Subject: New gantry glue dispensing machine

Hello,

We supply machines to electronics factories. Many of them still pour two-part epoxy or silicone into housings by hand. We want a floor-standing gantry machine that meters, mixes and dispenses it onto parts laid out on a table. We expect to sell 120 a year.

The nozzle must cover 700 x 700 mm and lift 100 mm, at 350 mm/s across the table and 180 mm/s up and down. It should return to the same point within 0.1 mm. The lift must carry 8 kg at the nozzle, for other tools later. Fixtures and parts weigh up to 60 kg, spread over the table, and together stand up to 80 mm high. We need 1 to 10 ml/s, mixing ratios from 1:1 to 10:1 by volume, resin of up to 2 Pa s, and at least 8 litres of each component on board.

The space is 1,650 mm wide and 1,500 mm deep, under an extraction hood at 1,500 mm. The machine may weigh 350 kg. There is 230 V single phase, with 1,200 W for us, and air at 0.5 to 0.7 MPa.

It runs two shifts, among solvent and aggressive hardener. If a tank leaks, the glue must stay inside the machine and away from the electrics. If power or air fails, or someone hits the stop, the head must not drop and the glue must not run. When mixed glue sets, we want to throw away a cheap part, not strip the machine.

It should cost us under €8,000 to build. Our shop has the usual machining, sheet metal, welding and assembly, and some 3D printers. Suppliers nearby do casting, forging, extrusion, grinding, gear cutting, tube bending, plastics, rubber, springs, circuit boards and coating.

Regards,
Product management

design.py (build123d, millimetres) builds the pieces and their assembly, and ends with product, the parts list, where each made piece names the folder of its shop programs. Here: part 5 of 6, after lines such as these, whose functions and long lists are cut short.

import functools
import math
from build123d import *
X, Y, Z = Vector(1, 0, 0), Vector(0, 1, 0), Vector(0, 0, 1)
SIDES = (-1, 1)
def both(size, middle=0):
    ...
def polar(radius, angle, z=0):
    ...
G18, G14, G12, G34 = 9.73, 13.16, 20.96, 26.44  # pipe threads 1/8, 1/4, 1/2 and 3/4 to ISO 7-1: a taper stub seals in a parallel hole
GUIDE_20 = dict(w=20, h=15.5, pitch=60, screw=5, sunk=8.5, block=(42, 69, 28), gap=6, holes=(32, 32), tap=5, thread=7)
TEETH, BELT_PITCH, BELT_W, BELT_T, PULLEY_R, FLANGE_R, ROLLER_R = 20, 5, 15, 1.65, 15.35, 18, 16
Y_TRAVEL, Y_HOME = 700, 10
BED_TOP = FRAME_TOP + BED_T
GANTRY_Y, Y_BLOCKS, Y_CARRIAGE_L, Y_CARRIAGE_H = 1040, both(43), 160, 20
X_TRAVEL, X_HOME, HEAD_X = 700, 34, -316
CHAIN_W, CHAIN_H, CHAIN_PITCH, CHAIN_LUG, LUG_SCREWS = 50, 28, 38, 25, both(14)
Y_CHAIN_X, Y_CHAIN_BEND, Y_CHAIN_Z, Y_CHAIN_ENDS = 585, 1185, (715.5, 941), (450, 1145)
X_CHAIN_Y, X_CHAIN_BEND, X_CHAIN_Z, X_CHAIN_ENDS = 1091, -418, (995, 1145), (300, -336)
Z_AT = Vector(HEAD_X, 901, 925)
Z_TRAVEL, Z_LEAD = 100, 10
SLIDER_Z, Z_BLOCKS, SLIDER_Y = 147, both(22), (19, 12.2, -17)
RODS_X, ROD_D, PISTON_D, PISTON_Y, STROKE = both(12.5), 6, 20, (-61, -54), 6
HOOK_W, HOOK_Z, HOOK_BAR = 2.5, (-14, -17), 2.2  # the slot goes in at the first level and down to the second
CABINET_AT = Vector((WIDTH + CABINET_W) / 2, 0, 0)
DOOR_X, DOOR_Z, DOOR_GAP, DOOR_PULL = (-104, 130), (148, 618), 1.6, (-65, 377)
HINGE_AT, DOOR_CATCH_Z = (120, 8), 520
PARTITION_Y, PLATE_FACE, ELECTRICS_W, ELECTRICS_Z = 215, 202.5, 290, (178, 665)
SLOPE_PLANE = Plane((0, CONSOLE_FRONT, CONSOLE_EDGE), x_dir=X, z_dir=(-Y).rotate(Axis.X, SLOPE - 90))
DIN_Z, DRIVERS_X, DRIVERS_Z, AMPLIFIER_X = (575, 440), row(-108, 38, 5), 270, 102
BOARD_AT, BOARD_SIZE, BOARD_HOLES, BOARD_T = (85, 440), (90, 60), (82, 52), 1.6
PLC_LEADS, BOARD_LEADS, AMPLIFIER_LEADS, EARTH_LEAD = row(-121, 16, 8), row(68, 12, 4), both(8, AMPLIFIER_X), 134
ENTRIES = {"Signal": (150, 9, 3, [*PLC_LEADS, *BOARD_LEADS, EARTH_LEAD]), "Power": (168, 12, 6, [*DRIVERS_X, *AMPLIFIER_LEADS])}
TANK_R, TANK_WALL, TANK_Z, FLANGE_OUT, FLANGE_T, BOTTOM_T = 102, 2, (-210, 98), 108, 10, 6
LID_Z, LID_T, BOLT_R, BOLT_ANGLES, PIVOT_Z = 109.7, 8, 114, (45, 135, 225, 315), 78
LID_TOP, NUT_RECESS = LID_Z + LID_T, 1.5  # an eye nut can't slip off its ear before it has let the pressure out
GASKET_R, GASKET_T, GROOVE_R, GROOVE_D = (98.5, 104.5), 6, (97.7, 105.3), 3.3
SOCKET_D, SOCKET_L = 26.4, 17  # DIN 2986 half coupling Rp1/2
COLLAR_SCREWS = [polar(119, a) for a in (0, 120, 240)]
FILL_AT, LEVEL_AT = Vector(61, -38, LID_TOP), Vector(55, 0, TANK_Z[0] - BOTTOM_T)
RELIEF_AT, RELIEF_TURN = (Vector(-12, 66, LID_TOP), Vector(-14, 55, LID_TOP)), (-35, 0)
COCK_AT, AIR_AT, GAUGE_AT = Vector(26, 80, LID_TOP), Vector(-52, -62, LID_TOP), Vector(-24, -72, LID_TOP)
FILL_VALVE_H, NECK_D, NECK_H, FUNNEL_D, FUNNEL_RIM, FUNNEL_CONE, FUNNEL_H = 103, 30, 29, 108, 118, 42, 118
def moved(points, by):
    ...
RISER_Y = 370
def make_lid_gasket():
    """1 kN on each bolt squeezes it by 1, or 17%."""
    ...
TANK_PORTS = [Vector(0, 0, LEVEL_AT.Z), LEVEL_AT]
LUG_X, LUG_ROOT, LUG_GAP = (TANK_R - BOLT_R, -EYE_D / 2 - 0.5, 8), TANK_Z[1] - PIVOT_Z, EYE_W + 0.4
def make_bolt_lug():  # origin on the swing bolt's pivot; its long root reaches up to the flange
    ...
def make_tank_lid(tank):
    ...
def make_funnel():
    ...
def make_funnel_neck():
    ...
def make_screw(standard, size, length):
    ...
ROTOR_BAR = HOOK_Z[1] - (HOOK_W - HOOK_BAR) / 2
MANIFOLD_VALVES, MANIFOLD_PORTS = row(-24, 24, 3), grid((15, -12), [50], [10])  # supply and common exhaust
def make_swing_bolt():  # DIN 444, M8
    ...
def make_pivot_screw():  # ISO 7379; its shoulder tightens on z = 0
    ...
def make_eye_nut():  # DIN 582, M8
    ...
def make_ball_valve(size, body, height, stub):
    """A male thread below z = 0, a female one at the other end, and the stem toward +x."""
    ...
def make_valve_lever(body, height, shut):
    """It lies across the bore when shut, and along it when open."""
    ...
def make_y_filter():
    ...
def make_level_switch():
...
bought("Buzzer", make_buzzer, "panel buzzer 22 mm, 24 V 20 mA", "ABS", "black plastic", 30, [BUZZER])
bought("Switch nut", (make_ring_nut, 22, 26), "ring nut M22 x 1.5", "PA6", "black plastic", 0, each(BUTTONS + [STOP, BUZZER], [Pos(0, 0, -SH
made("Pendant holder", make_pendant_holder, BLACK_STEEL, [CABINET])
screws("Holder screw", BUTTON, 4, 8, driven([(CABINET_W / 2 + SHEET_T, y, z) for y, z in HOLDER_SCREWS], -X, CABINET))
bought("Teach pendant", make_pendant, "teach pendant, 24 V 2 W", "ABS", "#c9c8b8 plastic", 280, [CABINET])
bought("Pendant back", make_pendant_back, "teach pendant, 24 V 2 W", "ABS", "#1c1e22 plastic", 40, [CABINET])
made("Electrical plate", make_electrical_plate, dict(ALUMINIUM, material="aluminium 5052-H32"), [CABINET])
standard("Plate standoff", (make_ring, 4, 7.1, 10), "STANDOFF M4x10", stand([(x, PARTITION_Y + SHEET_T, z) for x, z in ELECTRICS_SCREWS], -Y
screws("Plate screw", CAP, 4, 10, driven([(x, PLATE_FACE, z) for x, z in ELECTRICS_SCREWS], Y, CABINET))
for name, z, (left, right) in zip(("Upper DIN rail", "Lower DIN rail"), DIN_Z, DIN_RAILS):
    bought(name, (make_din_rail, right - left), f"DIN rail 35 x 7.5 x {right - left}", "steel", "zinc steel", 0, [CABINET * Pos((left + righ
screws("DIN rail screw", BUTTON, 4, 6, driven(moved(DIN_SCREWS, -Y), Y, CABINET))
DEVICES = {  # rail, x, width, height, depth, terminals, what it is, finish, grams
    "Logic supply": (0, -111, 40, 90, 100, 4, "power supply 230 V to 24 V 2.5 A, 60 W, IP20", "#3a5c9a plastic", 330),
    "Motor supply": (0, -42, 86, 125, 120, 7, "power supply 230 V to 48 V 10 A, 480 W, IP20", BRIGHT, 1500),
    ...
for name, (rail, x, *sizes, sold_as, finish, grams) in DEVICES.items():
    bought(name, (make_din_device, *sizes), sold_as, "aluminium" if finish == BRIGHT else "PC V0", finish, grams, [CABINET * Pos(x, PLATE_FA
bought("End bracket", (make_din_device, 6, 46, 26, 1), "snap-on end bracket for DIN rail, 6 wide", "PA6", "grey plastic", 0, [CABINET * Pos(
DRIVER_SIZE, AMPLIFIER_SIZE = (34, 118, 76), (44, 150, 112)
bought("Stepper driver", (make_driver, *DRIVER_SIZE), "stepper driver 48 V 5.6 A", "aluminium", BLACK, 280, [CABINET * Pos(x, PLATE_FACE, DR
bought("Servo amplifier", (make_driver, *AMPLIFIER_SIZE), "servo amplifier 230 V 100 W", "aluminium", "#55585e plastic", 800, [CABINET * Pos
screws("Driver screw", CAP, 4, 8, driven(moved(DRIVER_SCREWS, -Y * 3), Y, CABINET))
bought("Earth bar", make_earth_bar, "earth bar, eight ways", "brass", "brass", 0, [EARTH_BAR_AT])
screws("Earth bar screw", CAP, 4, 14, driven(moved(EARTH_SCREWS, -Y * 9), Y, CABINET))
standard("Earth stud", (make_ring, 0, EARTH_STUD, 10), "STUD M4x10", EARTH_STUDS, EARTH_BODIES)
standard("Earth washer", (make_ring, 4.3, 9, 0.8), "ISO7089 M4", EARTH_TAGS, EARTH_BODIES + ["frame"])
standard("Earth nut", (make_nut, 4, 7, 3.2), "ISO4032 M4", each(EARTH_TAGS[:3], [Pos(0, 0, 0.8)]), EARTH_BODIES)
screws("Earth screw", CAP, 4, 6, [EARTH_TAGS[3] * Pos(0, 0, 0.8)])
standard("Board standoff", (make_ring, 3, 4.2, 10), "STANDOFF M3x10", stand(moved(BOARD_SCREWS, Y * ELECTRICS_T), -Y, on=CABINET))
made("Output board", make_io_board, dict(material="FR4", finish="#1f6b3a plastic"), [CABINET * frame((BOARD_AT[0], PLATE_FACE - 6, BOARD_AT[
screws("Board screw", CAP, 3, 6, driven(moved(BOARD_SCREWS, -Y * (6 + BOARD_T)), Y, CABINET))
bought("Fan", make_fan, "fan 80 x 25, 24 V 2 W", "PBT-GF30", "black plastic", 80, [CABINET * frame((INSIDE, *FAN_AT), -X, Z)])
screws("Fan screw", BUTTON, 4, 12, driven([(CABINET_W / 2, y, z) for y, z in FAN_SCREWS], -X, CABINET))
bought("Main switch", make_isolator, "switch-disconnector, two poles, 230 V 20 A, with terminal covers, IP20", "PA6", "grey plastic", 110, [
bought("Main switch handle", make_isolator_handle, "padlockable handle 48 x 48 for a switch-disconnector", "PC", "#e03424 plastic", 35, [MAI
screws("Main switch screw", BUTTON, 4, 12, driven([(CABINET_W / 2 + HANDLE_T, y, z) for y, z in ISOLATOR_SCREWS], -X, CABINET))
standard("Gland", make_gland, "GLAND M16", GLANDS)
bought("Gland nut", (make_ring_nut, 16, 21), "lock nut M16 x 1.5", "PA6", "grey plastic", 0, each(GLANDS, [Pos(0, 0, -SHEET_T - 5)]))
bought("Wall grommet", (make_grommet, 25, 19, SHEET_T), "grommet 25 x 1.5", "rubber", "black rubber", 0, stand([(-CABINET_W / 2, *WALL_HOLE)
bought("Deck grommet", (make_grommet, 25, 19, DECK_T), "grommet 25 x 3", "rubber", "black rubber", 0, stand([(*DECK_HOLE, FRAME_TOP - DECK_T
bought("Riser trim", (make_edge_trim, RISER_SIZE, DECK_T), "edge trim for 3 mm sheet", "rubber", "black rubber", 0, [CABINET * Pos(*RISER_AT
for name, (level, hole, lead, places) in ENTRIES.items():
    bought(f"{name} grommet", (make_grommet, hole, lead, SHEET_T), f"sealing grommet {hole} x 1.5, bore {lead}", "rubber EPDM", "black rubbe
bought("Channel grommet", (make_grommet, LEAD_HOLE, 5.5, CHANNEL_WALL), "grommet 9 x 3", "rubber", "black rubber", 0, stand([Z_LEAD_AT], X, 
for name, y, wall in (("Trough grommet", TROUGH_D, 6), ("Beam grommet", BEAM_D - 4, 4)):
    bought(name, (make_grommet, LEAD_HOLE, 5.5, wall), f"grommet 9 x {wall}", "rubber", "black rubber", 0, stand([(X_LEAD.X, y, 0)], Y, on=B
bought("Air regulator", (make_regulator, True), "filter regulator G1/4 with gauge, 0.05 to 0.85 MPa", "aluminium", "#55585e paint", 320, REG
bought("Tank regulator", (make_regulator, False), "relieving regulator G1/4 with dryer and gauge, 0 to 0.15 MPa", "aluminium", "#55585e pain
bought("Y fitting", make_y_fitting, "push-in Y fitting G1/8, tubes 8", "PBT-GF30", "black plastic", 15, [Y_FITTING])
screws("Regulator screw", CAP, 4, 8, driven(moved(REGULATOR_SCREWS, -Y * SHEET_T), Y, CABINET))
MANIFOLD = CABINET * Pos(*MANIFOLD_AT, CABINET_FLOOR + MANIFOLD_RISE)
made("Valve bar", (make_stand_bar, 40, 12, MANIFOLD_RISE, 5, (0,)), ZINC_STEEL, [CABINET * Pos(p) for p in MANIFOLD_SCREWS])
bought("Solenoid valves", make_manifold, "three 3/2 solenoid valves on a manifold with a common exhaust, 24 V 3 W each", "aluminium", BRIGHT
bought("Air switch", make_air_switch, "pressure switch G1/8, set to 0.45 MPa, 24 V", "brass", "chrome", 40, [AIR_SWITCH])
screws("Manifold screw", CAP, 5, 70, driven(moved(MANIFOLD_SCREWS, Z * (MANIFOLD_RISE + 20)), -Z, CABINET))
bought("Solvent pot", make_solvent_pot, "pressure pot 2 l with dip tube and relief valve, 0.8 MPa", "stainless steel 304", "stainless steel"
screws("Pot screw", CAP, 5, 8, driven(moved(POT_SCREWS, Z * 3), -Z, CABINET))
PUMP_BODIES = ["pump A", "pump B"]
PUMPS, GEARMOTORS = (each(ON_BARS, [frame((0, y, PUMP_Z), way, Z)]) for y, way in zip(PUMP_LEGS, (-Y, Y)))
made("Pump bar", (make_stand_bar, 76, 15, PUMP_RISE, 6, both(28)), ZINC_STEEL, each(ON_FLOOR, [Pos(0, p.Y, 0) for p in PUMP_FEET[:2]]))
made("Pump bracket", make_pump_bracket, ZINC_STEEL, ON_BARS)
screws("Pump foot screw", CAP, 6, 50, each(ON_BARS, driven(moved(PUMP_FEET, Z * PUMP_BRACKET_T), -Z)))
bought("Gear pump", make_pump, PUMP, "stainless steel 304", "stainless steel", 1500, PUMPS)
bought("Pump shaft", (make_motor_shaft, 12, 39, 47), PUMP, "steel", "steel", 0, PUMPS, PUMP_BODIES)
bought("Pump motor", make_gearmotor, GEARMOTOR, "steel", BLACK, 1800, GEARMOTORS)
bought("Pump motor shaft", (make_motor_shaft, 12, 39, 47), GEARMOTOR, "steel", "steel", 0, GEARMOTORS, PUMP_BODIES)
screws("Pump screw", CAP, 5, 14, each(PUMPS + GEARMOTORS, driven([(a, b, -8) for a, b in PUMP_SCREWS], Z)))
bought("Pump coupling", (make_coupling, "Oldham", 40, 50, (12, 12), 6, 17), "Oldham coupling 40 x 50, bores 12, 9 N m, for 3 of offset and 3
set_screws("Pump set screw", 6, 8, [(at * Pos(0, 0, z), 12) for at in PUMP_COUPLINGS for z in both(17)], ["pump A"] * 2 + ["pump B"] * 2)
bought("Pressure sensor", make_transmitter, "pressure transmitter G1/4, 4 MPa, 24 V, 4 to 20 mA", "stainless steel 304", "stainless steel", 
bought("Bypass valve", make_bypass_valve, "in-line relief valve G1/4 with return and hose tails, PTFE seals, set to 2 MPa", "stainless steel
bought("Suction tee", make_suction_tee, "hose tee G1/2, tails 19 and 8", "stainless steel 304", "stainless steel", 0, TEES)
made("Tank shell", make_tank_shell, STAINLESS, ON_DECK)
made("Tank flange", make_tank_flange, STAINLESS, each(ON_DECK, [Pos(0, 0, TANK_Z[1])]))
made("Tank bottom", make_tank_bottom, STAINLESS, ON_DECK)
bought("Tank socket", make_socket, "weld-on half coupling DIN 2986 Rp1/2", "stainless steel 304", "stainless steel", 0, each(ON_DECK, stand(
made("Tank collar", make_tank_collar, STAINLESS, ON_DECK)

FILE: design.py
screws("Collar screw", CAP, 6, 12, each(ON_DECK, driven(moved(COLLAR_SCREWS, Z * 3), -Z)))
PIVOTS = each(ON_DECK, [Rot(0, 0, angle) * Pos(BOLT_R, 0, PIVOT_Z) for angle in BOLT_ANGLES])
made("Bolt lug", make_bolt_lug, STAINLESS, PIVOTS)
bought("Swing bolt", make_swing_bolt, "eye bolt DIN 444 B M8 x 50", "stainless steel 304", "stainless steel", 0, PIVOTS)
bought("Pivot screw", make_pivot_screw, "shoulder screw ISO 7379 8 x 16, M6, 12.9, with thread lock", "steel", "blackened steel", 0, each(PIVOTS, driven([(0, LUG_GAP / 2, 0)], Y)))
bought("Eye nut", make_eye_nut, "eye nut DIN 582 M8", "stainless steel 304", "stainless steel", 0, each(PIVOTS, [Pos(0, 0, LID_TOP - NUT_RECESS - PIVOT_Z) * Rot(0, 0, 20)]))
made("Lid gasket", make_lid_gasket, dict(material="rubber EPDM", finish="black rubber"), each(ON_DECK, [Pos(0, 0, (TANK_Z[1] + FLANGE_T - GROOVE_D + LID_Z - GASKET_T) / 2)]))
made("Resin lid", (make_tank_lid, 0), STAINLESS, ON_DECK[:1])
made("Hardener lid", (make_tank_lid, 1), STAINLESS, ON_DECK[1:])
FILLS, OUTLETS = each(ON_DECK, [Pos(FILL_AT)]), each(ON_DECK, [frame(TANK_PORTS[0] - Z * SOCKET_L, -Z, Y) * Rot(0, 0, 90)])
OUTLET_VALVE_H, COCK_H, LEVELS = 62, 46, each(ON_DECK, [Pos(LEVEL_AT - Z * SOCKET_L)])
for name, sizes, stub, sold_as, places in (
        ("Fill valve", (G34, 40, FILL_VALVE_H), 9, "ball valve G3/4, stainless", FILLS), ("Outlet valve", (G12, 32, OUTLET_VALVE_H), 13, "ball valve G1/2, stainless", OUTLETS),
        ("Air cock", (G14, 20, COCK_H), 9, "self-venting ball valve G1/4, stainless: shut, it lets the tank's air out", [ON_DECK[0] * Pos(COCK_AT) * Rot(0, 0, -80)])):
    bought(name, (make_ball_valve, *sizes, stub), sold_as, "stainless steel 304", "stainless steel", 0, places)
    bought(f"{name} lever", (make_valve_lever, *sizes[1:], name == "Fill valve"), sold_as, "stainless steel 304", "#1f4fa8 plastic", 0, places)
made("Funnel neck", make_funnel_neck, STAINLESS, each(FILLS, [Pos(0, 0, FILL_VALVE_H)]))
made("Funnel", make_funnel, dict(STAINLESS, finish="chrome"), each(FILLS, [Pos(0, 0, FILL_VALVE_H + NECK_H)]))
bought("Y filter", make_y_filter, "Y-filter G1/2 with hose tail", "stainless steel 304", "stainless steel", 0, each(OUTLETS, [Pos(0, 0, OUTLET_VALVE_H) * HALF_TURN]))
bought("Level switch", make_level_switch, "level switch G1/2 with two floats, 24 V", "stainless steel 304", "stainless steel", 110, LEVELS)
bought("Relief valve", make_relief_valve, "relief valve G1/4, 0.2 MPa", "brass", "brass", 0, [deck * Pos(at) * Rot(0, 0, turn) for deck, at, turn in zip(ON_DECK, RELIEF_AT, RELIEF_TURN)])
bought("Lid fitting", make_lid_fitting, "push-in fitting G1/4, tube 8", "brass", "chrome", 0, [ON_DECK[1] * Pos(AIR_AT)])
bought("Tank gauge", make_gauge, "pressure gauge G1/4, 0.4 MPa", "steel", "white paint", 45, [ON_DECK[1] * Pos(GAUGE_AT) * Rot(0, 0, 50)])


# ======== Joints
def axis_of(place):
    plane = Plane(place)
    return dict(at=list(plane.origin), axis=list(plane.z_dir))


def hinge(name, on, place):
    return dict(name=name, type="hinge", on=on, moves=name, **axis_of(place))


JOINTS = [
    dict(name="Y", type="slide", on="frame", moves="gantry", at=[0, GANTRY_Y, BED_TOP + GUIDE_20["h"]], axis=[0, 1, 0], range=[Y_HOME - Y_TRAVEL, Y_HOME]),
    dict(name="X", type="slide", on="gantry", moves="carriage", at=list(X_CARRIAGE.position), axis=[1, 0, 0], range=[-X_HOME, X_TRAVEL - X_HOME]),
    dict(name="Z", type="slide", on="carriage", moves="head", at=list(Z_AT + Z * SLIDER_Z), axis=[0, 0, 1], range=[-Z_TRAVEL, 0]),
    hinge("mixer", "head", HEAD),
    hinge("Y shaft", "frame", Y_MOTOR_AT), hinge("X shaft", "gantry", X_MOTOR_AT), hinge("Z screw", "carriage", Z_UNIT),
    *(hinge(name, "frame", at) for name, at in zip(IDLER_BODIES[:4] + ROLLER_BODIES + PUMP_BODIES, Y_IDLERS + Y_ROLLERS + PUMPS)),
    hinge("X idler", "gantry", X_IDLER_AT),
    *(dict(name=name, type="slide", on="head", moves=name, range=[0, STROKE], **axis_of(at)) for name, at in zip(ROD_BODIES, VALVE_AXES)),
    dict(name="door", type="hinge", on="frame", moves="door", at=list(CABINET_AT + Vector(*HINGE_AT, DOOR_Z[0])), axis=[0, 0, 1], range=[0, 102], holds_by="hand")]

BELT_RATIO = 360 / (TEETH * BELT_PITCH)  # degrees of a pulley for each mm
# The rollers run on the belts' backs, and so turn the other way
COUPLES = [
    dict(follows="Y shaft", drive="Y", ratio=BELT_RATIO, between=["Y pulley-2", "Belt clamp-2"], belt="Y belt-2"),
    dict(follows="X shaft", drive="X", ratio=-BELT_RATIO, between=["X pulley-1", "Belt jaw-1"], belt="X belt-1"),
    dict(follows="Z screw", drive="Z", ratio=-360 / Z_LEAD, between=["Ball screw-1", "Ball nut-1"], unit=True),
    *(dict(follows=name, drive="Y shaft", between=[f"Idler-{k + 1}", f"Y pulley-{k // 2 + 1}"], belt=f"Y belt-{k // 2 + 1}") for k, name in enumerate(IDLER_BODIES[:4])),
    *(dict(follows=name, drive="Y shaft", between=[f"Roller-{k + 1}", f"Y pulley-{k + 1}"], belt=f"Y belt-{k + 1}", crossed=True) for k, name in enumerate(ROLLER_BODIES)),
    dict(follows="X idler", drive="X shaft", between=["Idler-5", "X pulley-1"], belt="X belt-1")]

# Rated: the steppers' running torque at full speed (1.8, 1.2 and 0.3 N m); peak: their holding torque. The valves have 0.5 and 0.7 MPa, less their springs.
DRIVES = [
    dict(joint="Y", by=["Y motor-1", "Y rotor-1"], rated=113, peak=188, speed=350),
    dict(joint="X", by=["X motor-1", "X rotor-1"], rated=75, peak=125, speed=350),
    dict(joint="Z", by=["Z motor-1", "Z rotor-1"], rated=170, peak=310, speed=180, brake=True),
    dict(joint="mixer", by=["Mixer motor-1", "Mixer rotor-1"], rated=0.32, peak=0.95, speed=18000),
    *(dict(joint=name, by=[f"Pump motor-{k}", f"Pump motor shaft-{k}"], rated=5, peak=9, speed=600) for k, name in enumerate(PUMP_BODIES, 1)),
    *(dict(joint=name, by=["Cylinder block-1", f"Valve rod-{k}"], rated=97, peak=160, speed=50) for k, name in enumerate(ROD_BODIES, 1))]

# ======== Joins
def named(*names):
    """The copies of these pieces; "Leg-2" is one copy, and "Leg-2:4" the second to the fourth."""
    copies = []
    for name in names:
        kind, _, numbers = (name, "", f"1:{len(PLACES[name])}") if name in PLACES else name.rpartition("-")
        first, _, last = numbers.partition(":")
        copies += [f"{kind}-{k}" for k in range(int(first), int(last or first) + 1)]
    return copies


def join(how, first, second):
    """Joins copies to those of another piece, which share them evenly and in order."""
    a, b = (named(*([n] if isinstance(n, str) else n)) for n in (first, second))
    count = max(len(a), len(b))
    return [[a[k * len(a) // count], b[k * len(b) // count], how] for k in range(count)]


REAR_LEGS, LIDS = ("Left rear leg", "Right rear leg"), ("Resin lid", "Hardener lid")
JOINS = [
    # the frame, MIG
    *(j for level in ("lower", "upper") for j in (
        *join("weld", f"Front {level} rail", "Front leg"), *join("weld", f"Rear {level} rail", REAR_LEGS),
        *join("weld", f"Left {level} rail", ("Front leg-1", REAR_LEGS[0])), *join("weld", f"Right {level} rail", ("Front leg-2", REAR_LEGS[1])))),
    *join("weld", "Cross member", "Left upper rail"), *join("weld", "Cross member", "Right upper rail"),
    *join("weld", "Bearer", ("Front upper rail", "Cross member", "Rear upper rail")),
    *join("weld", ("Foot plate", "Foot shelf"), ("Front leg-1", REAR_LEGS[0], "Front leg-2", REAR_LEGS[1])),
    *join("weld", "Floor pan", ("Front lower rail", "Rear lower rail", "Left lower rail", "Right lower rail")),
    *join("weld", "Rail bed", ("Left upper rail", "Right upper rail")),
    # the cabinet, MIG: tight round the wet bay's floor, the partition, the deck and the console's foot, and up both seams between the shells; stitched elsewhere
    *join("weld", "Partition", ("Cabinet floor", "Deck")),
    *join("weld", "Front shell", ("Rear shell", "Cabinet floor", "Deck", "Partition", "Door block")), *join("weld", "Rear shell", ("Cabinet floor", "Deck", "Partition")),
    *join("weld", "Console box", ("Deck", "Console strip", "Console lug")), *join("weld", "Housing end", "End housing"),
    # the tanks, TIG
    *(j for name in ("Tank flange", "Tank bottom", "Tank collar", "Bolt lug") for j in join("weld", name, "Tank shell")), *join("weld", "Bolt lug", "Tank flange"), *join("weld", "Funnel", "Funnel neck"),
    *join("weld", "Tank socket", "Tank bottom"),
    *join("stake", "Rivet nut-1:8", REAR_LEGS), *join("stake", "Rivet nut-9:20", "Rear upper rail"), *join("stake", "Rivet nut-21:26", ("Right lower rail", "Right upper rail")),
    *join("press", "Shaft bearing outer ring", "Bearing plate"), *join("press", "Shaft bearing inner ring", "Cross shaft"),
    *join("press", "X bearing outer ring", "X bearing housing"), *join("press", "X bearing inner ring", "X pulley shaft"),
    *join("press", "Z fixed bearing outer ring", "Z head block"), *join("press", "Z support bearing inner ring", "Ball screw"),
    *join("press", "Mixer bearing outer ring", "Mixer housing"), *join("press", "Mixer bearing inner ring", "Mixer shaft"), *join("linked", "Mixing blades", "Mixer shaft"),
    *join("press", "Upright dowel", "Y carriage"), *join("press", "Channel dowel", "Z channel"), *join("press", "Valve dowel", "Head plate"),
    *join("press", "Flush knob", "Flush cock"), *join("press", ("Cylinder dowel", "Shaft seal"), "Valve body"),
    *join("press", "Clinch nut", "Front shell"), *join("press", "Plate standoff", "Partition"), *join("press", "Board standoff", "Electrical plate"),
    *join("press", ("Pump foot nut", "Floor nut"), "Cabinet floor"), *join("press", ("Tank nut", "Deck nut"), "Deck"), *join("press", "Console nut", "Console strip"), *join("press", "Tray nut", "X tray"),
    *join("press", "Earth stud", ("Cabinet floor", "Door", "Console plate")), *join("snap", "End bracket-1:4", "Upper DIN rail"), *join("snap", "End bracket-5:6", "Lower DIN rail"),
    *join("snap", "Pull end-1:4", "Front panel"), *join("snap", "Pull end-5:6", "Door"), *join("magnet", "Front panel", "Magnet catch-1:2"),
    *(j for name, (rail, *_) in DEVICES.items() for j in join("snap", name, ("Upper DIN rail", "Lower DIN rail")[rail])),
    *join("glue", "Cable clip", ("Cross member", "Rear upper rail")), *join("glue", "Z buffer", "Z end plate"),  # both are self-adhesive
    *join("rests", "Purge pail", "Floor pan"), *join("rests", "Purge lid", "Table backing"), *join("rests", "Teach pendant", "Pendant holder")]


# ======== Order of assembly
def put(*names, way=None, travel=40, path=None):
    copies = [c for name in names for c in ([name] if name[0] == "@" else named(name))]
    if path:
        return [{"put": copies, "path": [list(move) for move in path]}]
    return [{"put": copies, **({"from": list(way), "travel": travel} if way else {})}]


def drive(*names, travel=None, sense=1):
    """Screws, nuts and fittings come along their own z; those that come the same way share a step."""
    steps = []
    for name in names:
        ways = {}
        for copy in named(name):
            kind, _, number = copy.rpartition("-")
            way = Plane(PLACES[kind][int(number) - 1]).z_dir * sense
            ways.setdefault(tuple(round(v, 4) + 0.0 for v in way), []).append(copy)
        length = SHAPES[kind][3] + 1 if SHAPES[kind][0] is make_screw else 16
        steps += [{"put": copies, "from": list(way), "travel": travel or length} for way, copies in ways.items()]
    return steps


def in_place(how, *names):
    return [{"put": named(*names), "in_place": how}]


def aside(name, steps, **move):
    """Builds a group on the bench, and brings it."""
    return [{"group": name, "steps": steps}, *put("@" + name, **move)]


def rings(name, number):
    return f"{name} outer ring-{number}", f"{name} inner ring-{number}"


def frame_steps():
    steps = put("Front leg-1") + put("Left lower rail", "Left upper rail", way=Y) + put("Left rear leg", way=Y)
    steps += put("Front lower rail", "Front upper rail", "Rear lower rail", "Rear upper rail", "Cross member", way=X)
    steps += put("Right lower rail", "Right upper rail", way=X, travel=60) + put("Front leg-2", "Right rear leg", way=X, travel=60)
    steps += put("Bearer", way=Z) + put("Floor pan", way=-Z) + put("Foot plate", "Foot shelf", way=-Z) + put("Rail bed", way=Z) + drive("Bed screw")
    steps += drive("Rivet nut") + put("Cable clip", way=-Z) + drive("Earth washer-4", "Earth screw")
    return steps + aside("feet", put("Foot") + put("Foot nut", way=Z, travel=60), way=-Z, travel=50)


def table_steps():
    steps = put("Side panel", way=-X) + drive("Side panel screw", "Panel peg") + put("Magnet catch-1:2", way=-Z) + drive("Catch screw-1:2")
    steps += put("Table backing", way=Z) + drive("Backing screw") + put("Slot nut", way=Z) + put("Table skin", way=Z) + drive("Skin screw")
    return steps + put("Purge lid", way=Z) + put("Fixture bar", way=Z) + drive("Bar screw", travel=40)


def y_axis_steps():
    steps = put("Y rail", way=Z) + drive("Y rail screw", travel=22)
    steps += put("Y stop", way=Z) + drive("Y stop screw") + put("Home sensor-1", way=Z) + drive("Sensor screw-1")
    steps += put("Y block-1", "Y block-3", way=Y, travel=200) + put("Y block-2", "Y block-4", way=Y, travel=120)
    for k, side in enumerate(SIDES, 1):
        front, rear = 2 * k - 1, 2 * k
        steps += aside(f"fork {k}", put(f"Front fork-{k}") + put(f"Idler-{front}", f"Idler sleeve-{front}", way=Z) + drive(f"Idler screw-{front}", travel=45) + drive(f"Jack screw-{k}"), way=Z)
        wheels = put(f"Rear block-{k}") + put(f"Roller-{k}", f"Roller sleeve-{k}", way=Z, travel=70) + put(f"Idler-{rear}", f"Idler sleeve-{rear}", way=Z)
        steps += aside(f"rear block {k}", wheels + drive(f"Idler screw-{rear}", f"Idler screw-{4 + k}", travel=45), way=Z) + drive(f"Rear block screw-{front}:{rear}", travel=75)
    steps += drive("Fork washer", "Fork screw", "Y buffer") + put("Y carriage", way=Z) + drive("Y carriage screw", travel=28) + drive("Upright dowel", sense=-1)
    line = put("Y motor bracket") + put("Y motor", "Y rotor", way=-X) + drive("Y motor screw") + put("Y coupling-1", way=-X) + put("Y coupling-2", way=X) + drive("Y motor set screw")
    for k, side in enumerate(SIDES, 1):
        shaft = put(f"Bearing plate-{k}") + put(*rings("Shaft bearing", k), way=side * X) + put(f"Cross shaft-{k}", way=-side * X, travel=60)
        hanger = put(f"Shaft bracket-{k}") + put(f"Flange bearing-{k}", f"Bearing insert-{k}", way=side * X) + drive(f"Flange screw-{2 * k - 1}:{2 * k}")
        shaft += put(f"Y pulley-{k}", way=side * X) + aside(f"hanger {k}", hanger, way=-side * X, travel=110)
        line += aside(f"cross shaft {k}", shaft, way=side * X, travel=80)
    steps += aside("Y drive", line, way=Y, travel=120) + drive("Y bracket screw", "Shaft bracket screw", "Bearing plate screw", "Y shaft set screw", "Insert set screw", travel=26)
    return steps + in_place("threaded", "Y belt") + put("Belt clamp", way=Z) + drive("Clamp screw")


def gantry_steps():
    beam = put("Beam") + put("Trough grommet", way=-Y) + put("Beam grommet", way=Y) + put("X rail", way=-Y) + drive("X rail screw", travel=20)
    beam += put("X block-1:2", way=-X, travel=140) + put("X block-3:4", way=X, travel=770)
    beam += put("Idler-5", "Idler sleeve-5", way=-Y) + drive("X idler screw") + put("Home sensor-2", way=-Y) + drive("Sensor screw-2")
    # The shaft stands on its collar in a stepped anvil, and a sleeve presses the front bearing on by its inner ring.
    axle = put("X pulley shaft") + put(*rings("X bearing", 1), way=Y, travel=50)
    # The anvil's rim backs that bearing's flange while the housing goes on. The rear bearing is pressed on both rings at once, so no force passes the balls.
    axle += put("X bearing housing", way=Y, travel=50) + put(*rings("X bearing", 2), way=Y, travel=50)
    axle += put("X coupling", way=Y) + put("X motor", "X rotor", way=Y) + drive("X shaft set screw-1", "X set screw", travel=26)
    motor = put("Right upright") + put("X motor plate", way=X) + drive("Motor plate screw", travel=24) + aside("X axle", axle, way=Y, travel=60) + drive("X motor screw")
    motor += put("X pulley", way=-Y) + drive("X shaft set screw-2")
    steps = put("Left upright", way=X) + aside("right upright", motor, way=-X, travel=20) + drive("Upright screw", travel=28)
    steps += aside("beam", beam, way=Z, travel=130) + drive("Beam screw", travel=28) + drive("X buffer") + in_place("threaded", "X belt")
    steps += put("Belt jaw", way=-Y) + put("Jaw plate", way=-Y) + drive("Jaw plate screw") + put("X carriage", way=-Y) + drive("X carriage screw", "Jaw screw", travel=22)
    steps += put("Beam cover", way=-Y) + drive("Beam cover screw")
    return steps + aside("X tray", put("X tray") + drive("Tray nut"), way=Y) + drive("X tray screw")


def z_axis_steps():
    steps = aside("Z channel", put("Z channel") + drive("Channel dowel") + put("Channel grommet", way=X) + put("Z rail", way=-Y, travel=60) + drive("Z rail screw", travel=60), way=-Y) + drive("Wing screw", travel=70)
    steps += aside("Z sensor", put("Sensor pad") + put("Home sensor-3", way=-X) + drive("Z sensor screw"), path=[-X * 2, -Y * 60]) + drive("Pad screw")
    steps += put("Z block-1", way=Z, travel=110) + put("Z block-2", way=Z, travel=70) + put("Z slider", way=-Y) + drive("Slider screw")
    steps += put("Ball screw", "Ball nut", way=Z, travel=220) + drive("Ball nut screw")
    steps += put(*rings("Z support bearing", 1), way=-Z) + aside("Z end", put("Z end plate") + put("Z buffer", way=Z), way=-Z) + drive("End plate screw")
    steps += aside("Z head", put("Z head block") + [s for k in (1, 2) for s in put(*rings("Z fixed bearing", k), way=Z, travel=50)] + drive("Z keeper screw"), way=Z) + drive("Head block screw")
    steps += put("Bearing nut", way=Z) + put("Z coupling", way=Z) + put("Z motor", "Z brake", "Z brake lid", "Z rotor", way=Z) + drive("Z motor screw") + drive("Z set screw", travel=25)
    return steps + put("Chain arm", way=Y) + drive("Chain arm screw")


def head_steps():
    valve = put("Valve body") + drive("Passage plug", "Cylinder dowel") + [s for name in ("Shut-off seal", "Valve seat", "Rod seal", "Cylinder block", "Valve spring") for s in put(name, way=-Y)]
    valve += aside("rods", put("Valve rod") + put("Piston seal", way=-Y), way=-Y, travel=65) + aside("cap", put("Cylinder cap") + put("Cap seal", way=Y), way=-Y) + drive("Tie screw", travel=50)
    valve += drive("Suck-back screw", "Sealing washer", "Suck-back nut", "Air fitting", "Inlet elbow") + put("Flush cock", "Flush knob", way=X) + put("Shaft seal", way=-Z)
    mixer = put("Mixer housing") + [s for k in (1, 2) for s in put(*rings("Mixer bearing", k), way=Z, travel=60)] + drive("Mixer keeper screw") + put("Mixer shaft", way=-Z)
    mixer += put("Mixer coupling", way=Z) + put("Mixer motor", "Mixer encoder", "Mixer rotor", way=Z) + drive("Servo screw", travel=125) + drive("Mixer set screw", travel=20)
    valve += aside("mixer", mixer, way=Z) + drive("Mixer housing screw")
    steps = aside("head plate", put("Head plate") + drive("Valve dowel"), way=-Y) + drive("Head plate screw") + aside("valve", valve, way=-Y) + drive("Valve screw")
    return steps + put("Mixing blades", path=[Z * (HOOK_Z[0] - ROTOR_BAR), X * 6, -Z * 20]) + put("Mixing tube", way=-Z, travel=110) + put("Tube nut", way=-Z, travel=160)


def tank_steps(k):
    four = f"{4 * k - 3}:{4 * k}"
    steps = put(f"Tank shell-{k}") + put(f"Tank collar-{k}", way=Z, travel=105) + put(f"Tank bottom-{k}", way=-Z) + put(f"Tank socket-{2 * k - 1}:{2 * k}", way=-Z)
    steps += put(f"Bolt lug-{four}", way=Z) + put(f"Tank flange-{k}", way=Z)
    steps += [s for n, angle in enumerate(BOLT_ANGLES) for s in put(f"Swing bolt-{4 * k - 3 + n}", way=polar(1, angle))] + drive(f"Pivot screw-{four}", travel=28) + put(f"Level switch-{k}", way=-Z, travel=305)
    steps += put(f"Outlet valve-{k}", f"Outlet valve lever-{k}", way=-Z) + put(f"Y filter-{k}", way=-Z)
    steps = aside(f"tank {k}", steps, way=Z, travel=400) + drive(f"Collar screw-{3 * k - 2}:{3 * k}")
    steps += put(f"Lid gasket-{k}", way=Z) + put(LIDS[k - 1], way=Z) + put(f"Eye nut-{four}", way=Z)
    steps += put(*(("Air cock", "Air cock lever"), ("Lid fitting", "Tank gauge"))[k - 1], way=Z) + put(f"Relief valve-{k}", way=Z) + put(f"Fill valve-{k}", f"Fill valve lever-{k}", way=Z)
    return steps + aside(f"funnel {k}", put(f"Funnel neck-{k}") + put(f"Funnel-{k}", way=Z), way=Z)


def pump_steps(k):
    four = lambda first: f"Pump screw-{first + 4 * k - 3}:{first + 4 * k}"
    steps = put(f"Pump bracket-{k}") + put(f"Gear pump-{k}", f"Pump shaft-{k}", way=Y, travel=50) + drive(four(0)) + put(f"Pump coupling-{k}", path=[-Y * 18, Z * 70])
    steps += put(f"Pump motor-{k}", f"Pump motor shaft-{k}", way=-Y, travel=50) + drive(four(8), f"Pump set screw-{2 * k - 1}:{2 * k}", f"Pressure sensor-{k}", f"Suction tee-{k}", f"Bypass valve-{k}")
    bars = put(f"Pump bar-{2 * k - 1}:{2 * k}", path=[Z * 50, X * 260])
    return bars + aside(f"pump {k}", steps, path=[Z * 50, X * 260]) + put(f"Pump foot screw-{4 * k - 3}:{4 * k}", path=[Z * 130, X * 220])


def cabinet_steps():
    box = put("Front shell") + put("Door block", way=Y) + drive("Clinch nut")
    box += aside("floor", put("Cabinet floor") + drive("Pump foot nut", "Floor nut") + drive("Earth stud-1", sense=-1), way=Y) + aside("deck", put("Deck") + drive("Tank nut", "Deck nut"), way=Y)
    box += aside("partition", put("Partition") + drive("Plate standoff", sense=-1), way=-X, travel=330) + put("Rear shell", path=[Y * 40, -X * 330])
    box += put("Console box", way=Z) + aside("strip", put("Console strip") + drive("Console nut"), way=-Y) + put("Console lug", way=SLOPE_PLANE.z_dir)
    steps = aside("cabinet", box, way=X) + [s for k in range(6) for s in put(f"Cabinet bolt-{k + 1}", path=[X * 20, Z * (-60 if k % 2 else 60), X * 330])]
    steps += put("Wall grommet", way=X, travel=330) + put("Deck grommet", way=Z) + in_place("wound", "Riser trim") + drive("Signal grommet", "Power grommet", "Earth washer-1", "Earth nut-1")
    steps += put("Air regulator", "Tank regulator", way=Y) + put("Regulator screw", path=[-Y * 90, X * 300]) + put("Y fitting", path=[-Y * 90, X * 300])
    steps += drive("Gland-1") + put("Gland nut-1", path=[-Y * 90, X * 100]) + drive("Gland-3") + drive("Gland nut-3", sense=-1)
    steps += put("Fan", way=-X) + drive("Fan screw") + put("Pendant holder", way=X) + drive("Holder screw", travel=45) + pump_steps(1) + pump_steps(2)
    steps += put("Solvent pot", path=[Z * 50, X * 260]) + put("Pot screw", path=[Z * 55, X * 260]) + put("Valve bar", path=[Z * 50, X * 150]) + aside("manifold", put("Solenoid valves") + drive("Air switch"), path=[Z * 50, X * 150])
    steps += put("Manifold screw", path=[Z * 90, X * 100])
    steps += put("Y tray", way=Z) + drive("Y tray screw") + tank_steps(1) + tank_steps(2)
    plate = put("Electrical plate") + drive("Board standoff", sense=-1) + put("Upper DIN rail", "Lower DIN rail", way=-Y) + put("Earth bar", way=-Y) + drive("DIN rail screw", "Earth bar screw")
    plate += put("Stepper driver", "Servo amplifier", way=-Y) + drive("Driver screw") + put("Output board", way=-Y) + drive("Board screw") + [s for name in (*DEVICES, "End bracket") for s in put(name, way=-Y)]
    steps += aside("electrics", plate, path=[-Y * 8, Z * 780]) + drive("Plate screw", "Gland-2") + drive("Gland nut-2", sense=-1) + put("Magnet catch-3", way=X) + drive("Catch screw-3")
    steps += put("Main switch", way=-X) + put("Main switch handle", way=X) + drive("Main switch screw")
    steps += aside("door", put("Door") + drive("Earth stud-2", sense=-1) + drive("Earth washer-2", "Earth nut-2") + put("Pull-3", "Pull end-5:6", way=-Y), way=-Y) + put("Hinge washer", way=-Y)
    steps += [s for k, side in enumerate(SIDES, 1) for s in put(f"Hinge pin-{k}", path=[-Z * 14 * side, Y * 45, Z * 750])]
    out = SLOPE_PLANE.z_dir
    console = put("Console plate") + drive("Earth stud-3", sense=-1) + drive("Earth washer-3", "Earth nut-3")
    console += put("Touchscreen", "Screen glass", way=out, travel=50) + put("Screen clamp", way=-out) + drive("Screen screw") + put("Legend plate", way=out)
    console += [s for name, *_ in SWITCHES for s in put(f"{name} switch", f"{name} button", way=Z if name == "Stop" else out, travel=50)] + put("Buzzer", way=Z, travel=50)
    steps += aside("console", console + drive("Switch nut", travel=45, sense=-1), way=Z, travel=120) + drive("Console screw") + put("Teach pendant", "Pendant back", way=Z, travel=50)
    return steps + put("Access panel", way=X) + drive("Access screw")


def closing_steps():
    steps = put("End cap", way=Z, travel=80) + put("Rail cover", way=Z, travel=80) + drive("Rail cover screw")
    steps += put("X chain run", "X chain bend", way=Z) + put("Y chain run", "Y chain bend", path=[Z * 16, Y * 900])
    steps += put("Chain bracket", way=X, travel=60) + drive("Chain bracket screw", "Y chain screw", "Chain screw")
    steps += aside("housing", put("End housing") + put("Housing end-1", way=-Y) + put("Housing end-2", way=Y), way=X, travel=120) + drive("Housing screw")
    steps += drive("Cover pillar") + put("Rear cover", way=Y, travel=80) + drive("Rear cover screw") + put("Purge pail", path=[Z * 50, -Y * 350])
    return steps + aside("front panel", put("Front panel") + put("Pull-1:2", "Pull end-1:4", way=-Y), path=[Z * 4.5, -Y * 40])


# ======== Cables, hoses and air tubes
def through(body, *points, r=20):
    """Points and directions along straights whose corners are rounded; a point may come with its own body and radius."""
    stops = [p if isinstance(p, dict) else dict(at=p) for p in points]
    at = [Vector(stop["at"]) for stop in stops]
    ways = [(b - a).normalized() for a, b in zip(at, at[1:])]
    out = [[stops[0].get("body", body), at[0], ways[0]]]
    for k in range(1, len(at) - 1):
        a, b = ways[k - 1], ways[k]
        half = math.radians(a.get_angle(b)) / 2
        room = min((at[k] - out[-1][1]).length, (at[k + 1] - at[k]).length * (1 if k == len(at) - 2 or "r" in stops[k] else 0.5))
        back = min(stops[k].get("r", r) * math.tan(half), room)
        marks = [(at[k] - a * back, a), (at[k] + (b - a).normalized() * back * math.tan(half / 2), (a + b).normalized()), (at[k] + b * back, b)] if half > 0.01 else [(at[k], a)]
        out += [[stops[k].get("body", body), p, way] for p, way in marks if (p - out[-1][1]).length > 1]
    return out + ([[stops[-1].get("body", body), at[-1], ways[-1]]] if (at[-1] - out[-1][1]).length > 1 else [])


def arching(start, points, way, on_head):
    """A free arch from the last point of start; its last points ride on the head."""
    at = [start[-1][1], *map(Vector, points)]
    ways = [((b - a).normalized() + (c - b).normalized()).normalized() for a, b, c in zip(at, at[1:], at[2:])] + [way]
    return start + [["head" if k >= len(ways) - on_head else "carriage", p, w] for k, (p, w) in enumerate(zip(at[1:], ways))]


def cable(d, finish, points):
    return dict(d=d, finish=finish, through=[[body, [round(v, 2) for v in at], [round(v, 4) for v in way]] for body, at, way in points])


def wire(d, *points, finish="black rubber"):
    return cable(d, finish, through("frame", *points, r=3.2 * d))


CX, BAY_Y, SIGNAL_Z, POWER_Z = CABINET_AT.X, 150, ENTRIES["Signal"][0], ENTRIES["Power"][0]
DRIVER_FOOT, DRIVER_TOP = both(DRIVER_SIZE[1] / 2, DRIVERS_Z)
AMPLIFIER_FOOT, AMPLIFIER_TOP = both(AMPLIFIER_SIZE[1] / 2, DRIVERS_Z)


def bay(x, y, z):
    return Vector(CX + x, y, z)


def shoulder(name, top, across=0, y=BAY_Y):
    """A terminal on top of a device on the DIN rails, or under it."""
    rail, x, _, height, *_ = DEVICES[name]
    return bay(x + across, y, DIN_Z[rail] + (height if top else -height) / 2)


def on_board(across, up):
    return bay(BOARD_AT[0] + across, PLATE_FACE - 12, BOARD_AT[1] + up * 26)


# These four lead from a terminal through the partition, and on as far as y.
def from_driver(k, y):
    return [bay(DRIVERS_X[k], *p) for p in ((BAY_Y, DRIVER_FOOT), (BAY_Y, POWER_Z), (y, POWER_Z))]


def from_amplifier(k, y):
    return [bay(AMPLIFIER_LEADS[k], *p) for p in ((BAY_Y, AMPLIFIER_FOOT), (BAY_Y, POWER_Z), (y, POWER_Z))]


def from_plc(k, y):
    return [bay(PLC_LEADS[k], *p) for p in ((135, shoulder("PLC", False).Z), (135, 375), (100, 375), (100, SIGNAL_Z), (y, SIGNAL_Z))]


def from_board(k, y):
    at = on_board(0, -1)
    return [bay(BOARD_LEADS[k], *p) for p in ((at.Y, at.Z), (at.Y, 385), (70, 385), (70, SIGNAL_Z), (y, SIGNAL_Z))]


def lane(source, u, v, d, leave=None):
    """From the cabinet up through the deck and both chains, u across them and v off their middle; leave: where it turns off on the gantry instead."""
    x, y, riser = Y_CHAIN_X + u, X_CHAIN_Y - u, RISER_Y + v
    last = Vector(source[-1])
    ry, rx = Y_CHAIN_R + v, X_CHAIN_R - v
    on = lambda body, *at, **more: dict(body=body, at=at, **more)
    low, high = Y_CHAIN_Z[0] - v, Y_CHAIN_Z[1] + v
    points = [*source, (x, last.Y, last.Z), (x, riser, last.Z), on("frame", x, riser, low, r=42 - v), (x, Y_CHAIN_ENDS[0] + 10, low),
              on("gantry", x, Y_CHAIN_BEND + ry, low, r=ry), on("gantry", x, Y_CHAIN_BEND + ry, high, r=ry), on("gantry", x, y, high, r=53 + u)]
    if leave:
        return through("frame", *points, *(on("gantry", *p) for p in leave(y, high)), r=3.2 * d)
    low, high = X_CHAIN_Z[0] + v, X_CHAIN_Z[1] - v
    points += [on("gantry", 455, y, Y_CHAIN_Z[1] + v, r=80), on("gantry", 365, y, low, r=80), on("gantry", X_CHAIN_ENDS[0] - 10, y, low),
               on("carriage", X_CHAIN_BEND - rx, y, low, r=rx), on("carriage", X_CHAIN_BEND - rx, y, high, r=rx), on("carriage", X_CHAIN_ENDS[1] + CHAIN_LUG, y, high)]
    return through("frame", *points, r=3.2 * d)


# Across the chains: a glue hose on each side, the four motor leads between them, and the thin lines in a row over these.
HOSE_U, HOSE_V, MOTOR_U, MOTOR_V, THIN_V = (13.5, -13.5), -2, both(3.5), (-5.5, 1), 6.8
WRAP = [(-246, 1060, 1156), (-216, 985, 1186), (-236, 895, 1194), (-272, 836, 1171), (-293, 806, 1138)]  # the middle of the spiral wrap, from the chain to the head


def wrapped(start, a, b, rest, way, on_head, count=len(WRAP)):
    return arching(start, [Vector(p) + Vector(a, -a, b) for p in WRAP[:count]] + rest, way, on_head)


def valve_port(k):
    return (MANIFOLD * Pos(-12, MANIFOLD_VALVES[k], 64)).position


def from_valve(k):
    at = valve_port(k)
    return [at, (at.X, at.Y, 235 + 8 * k)]
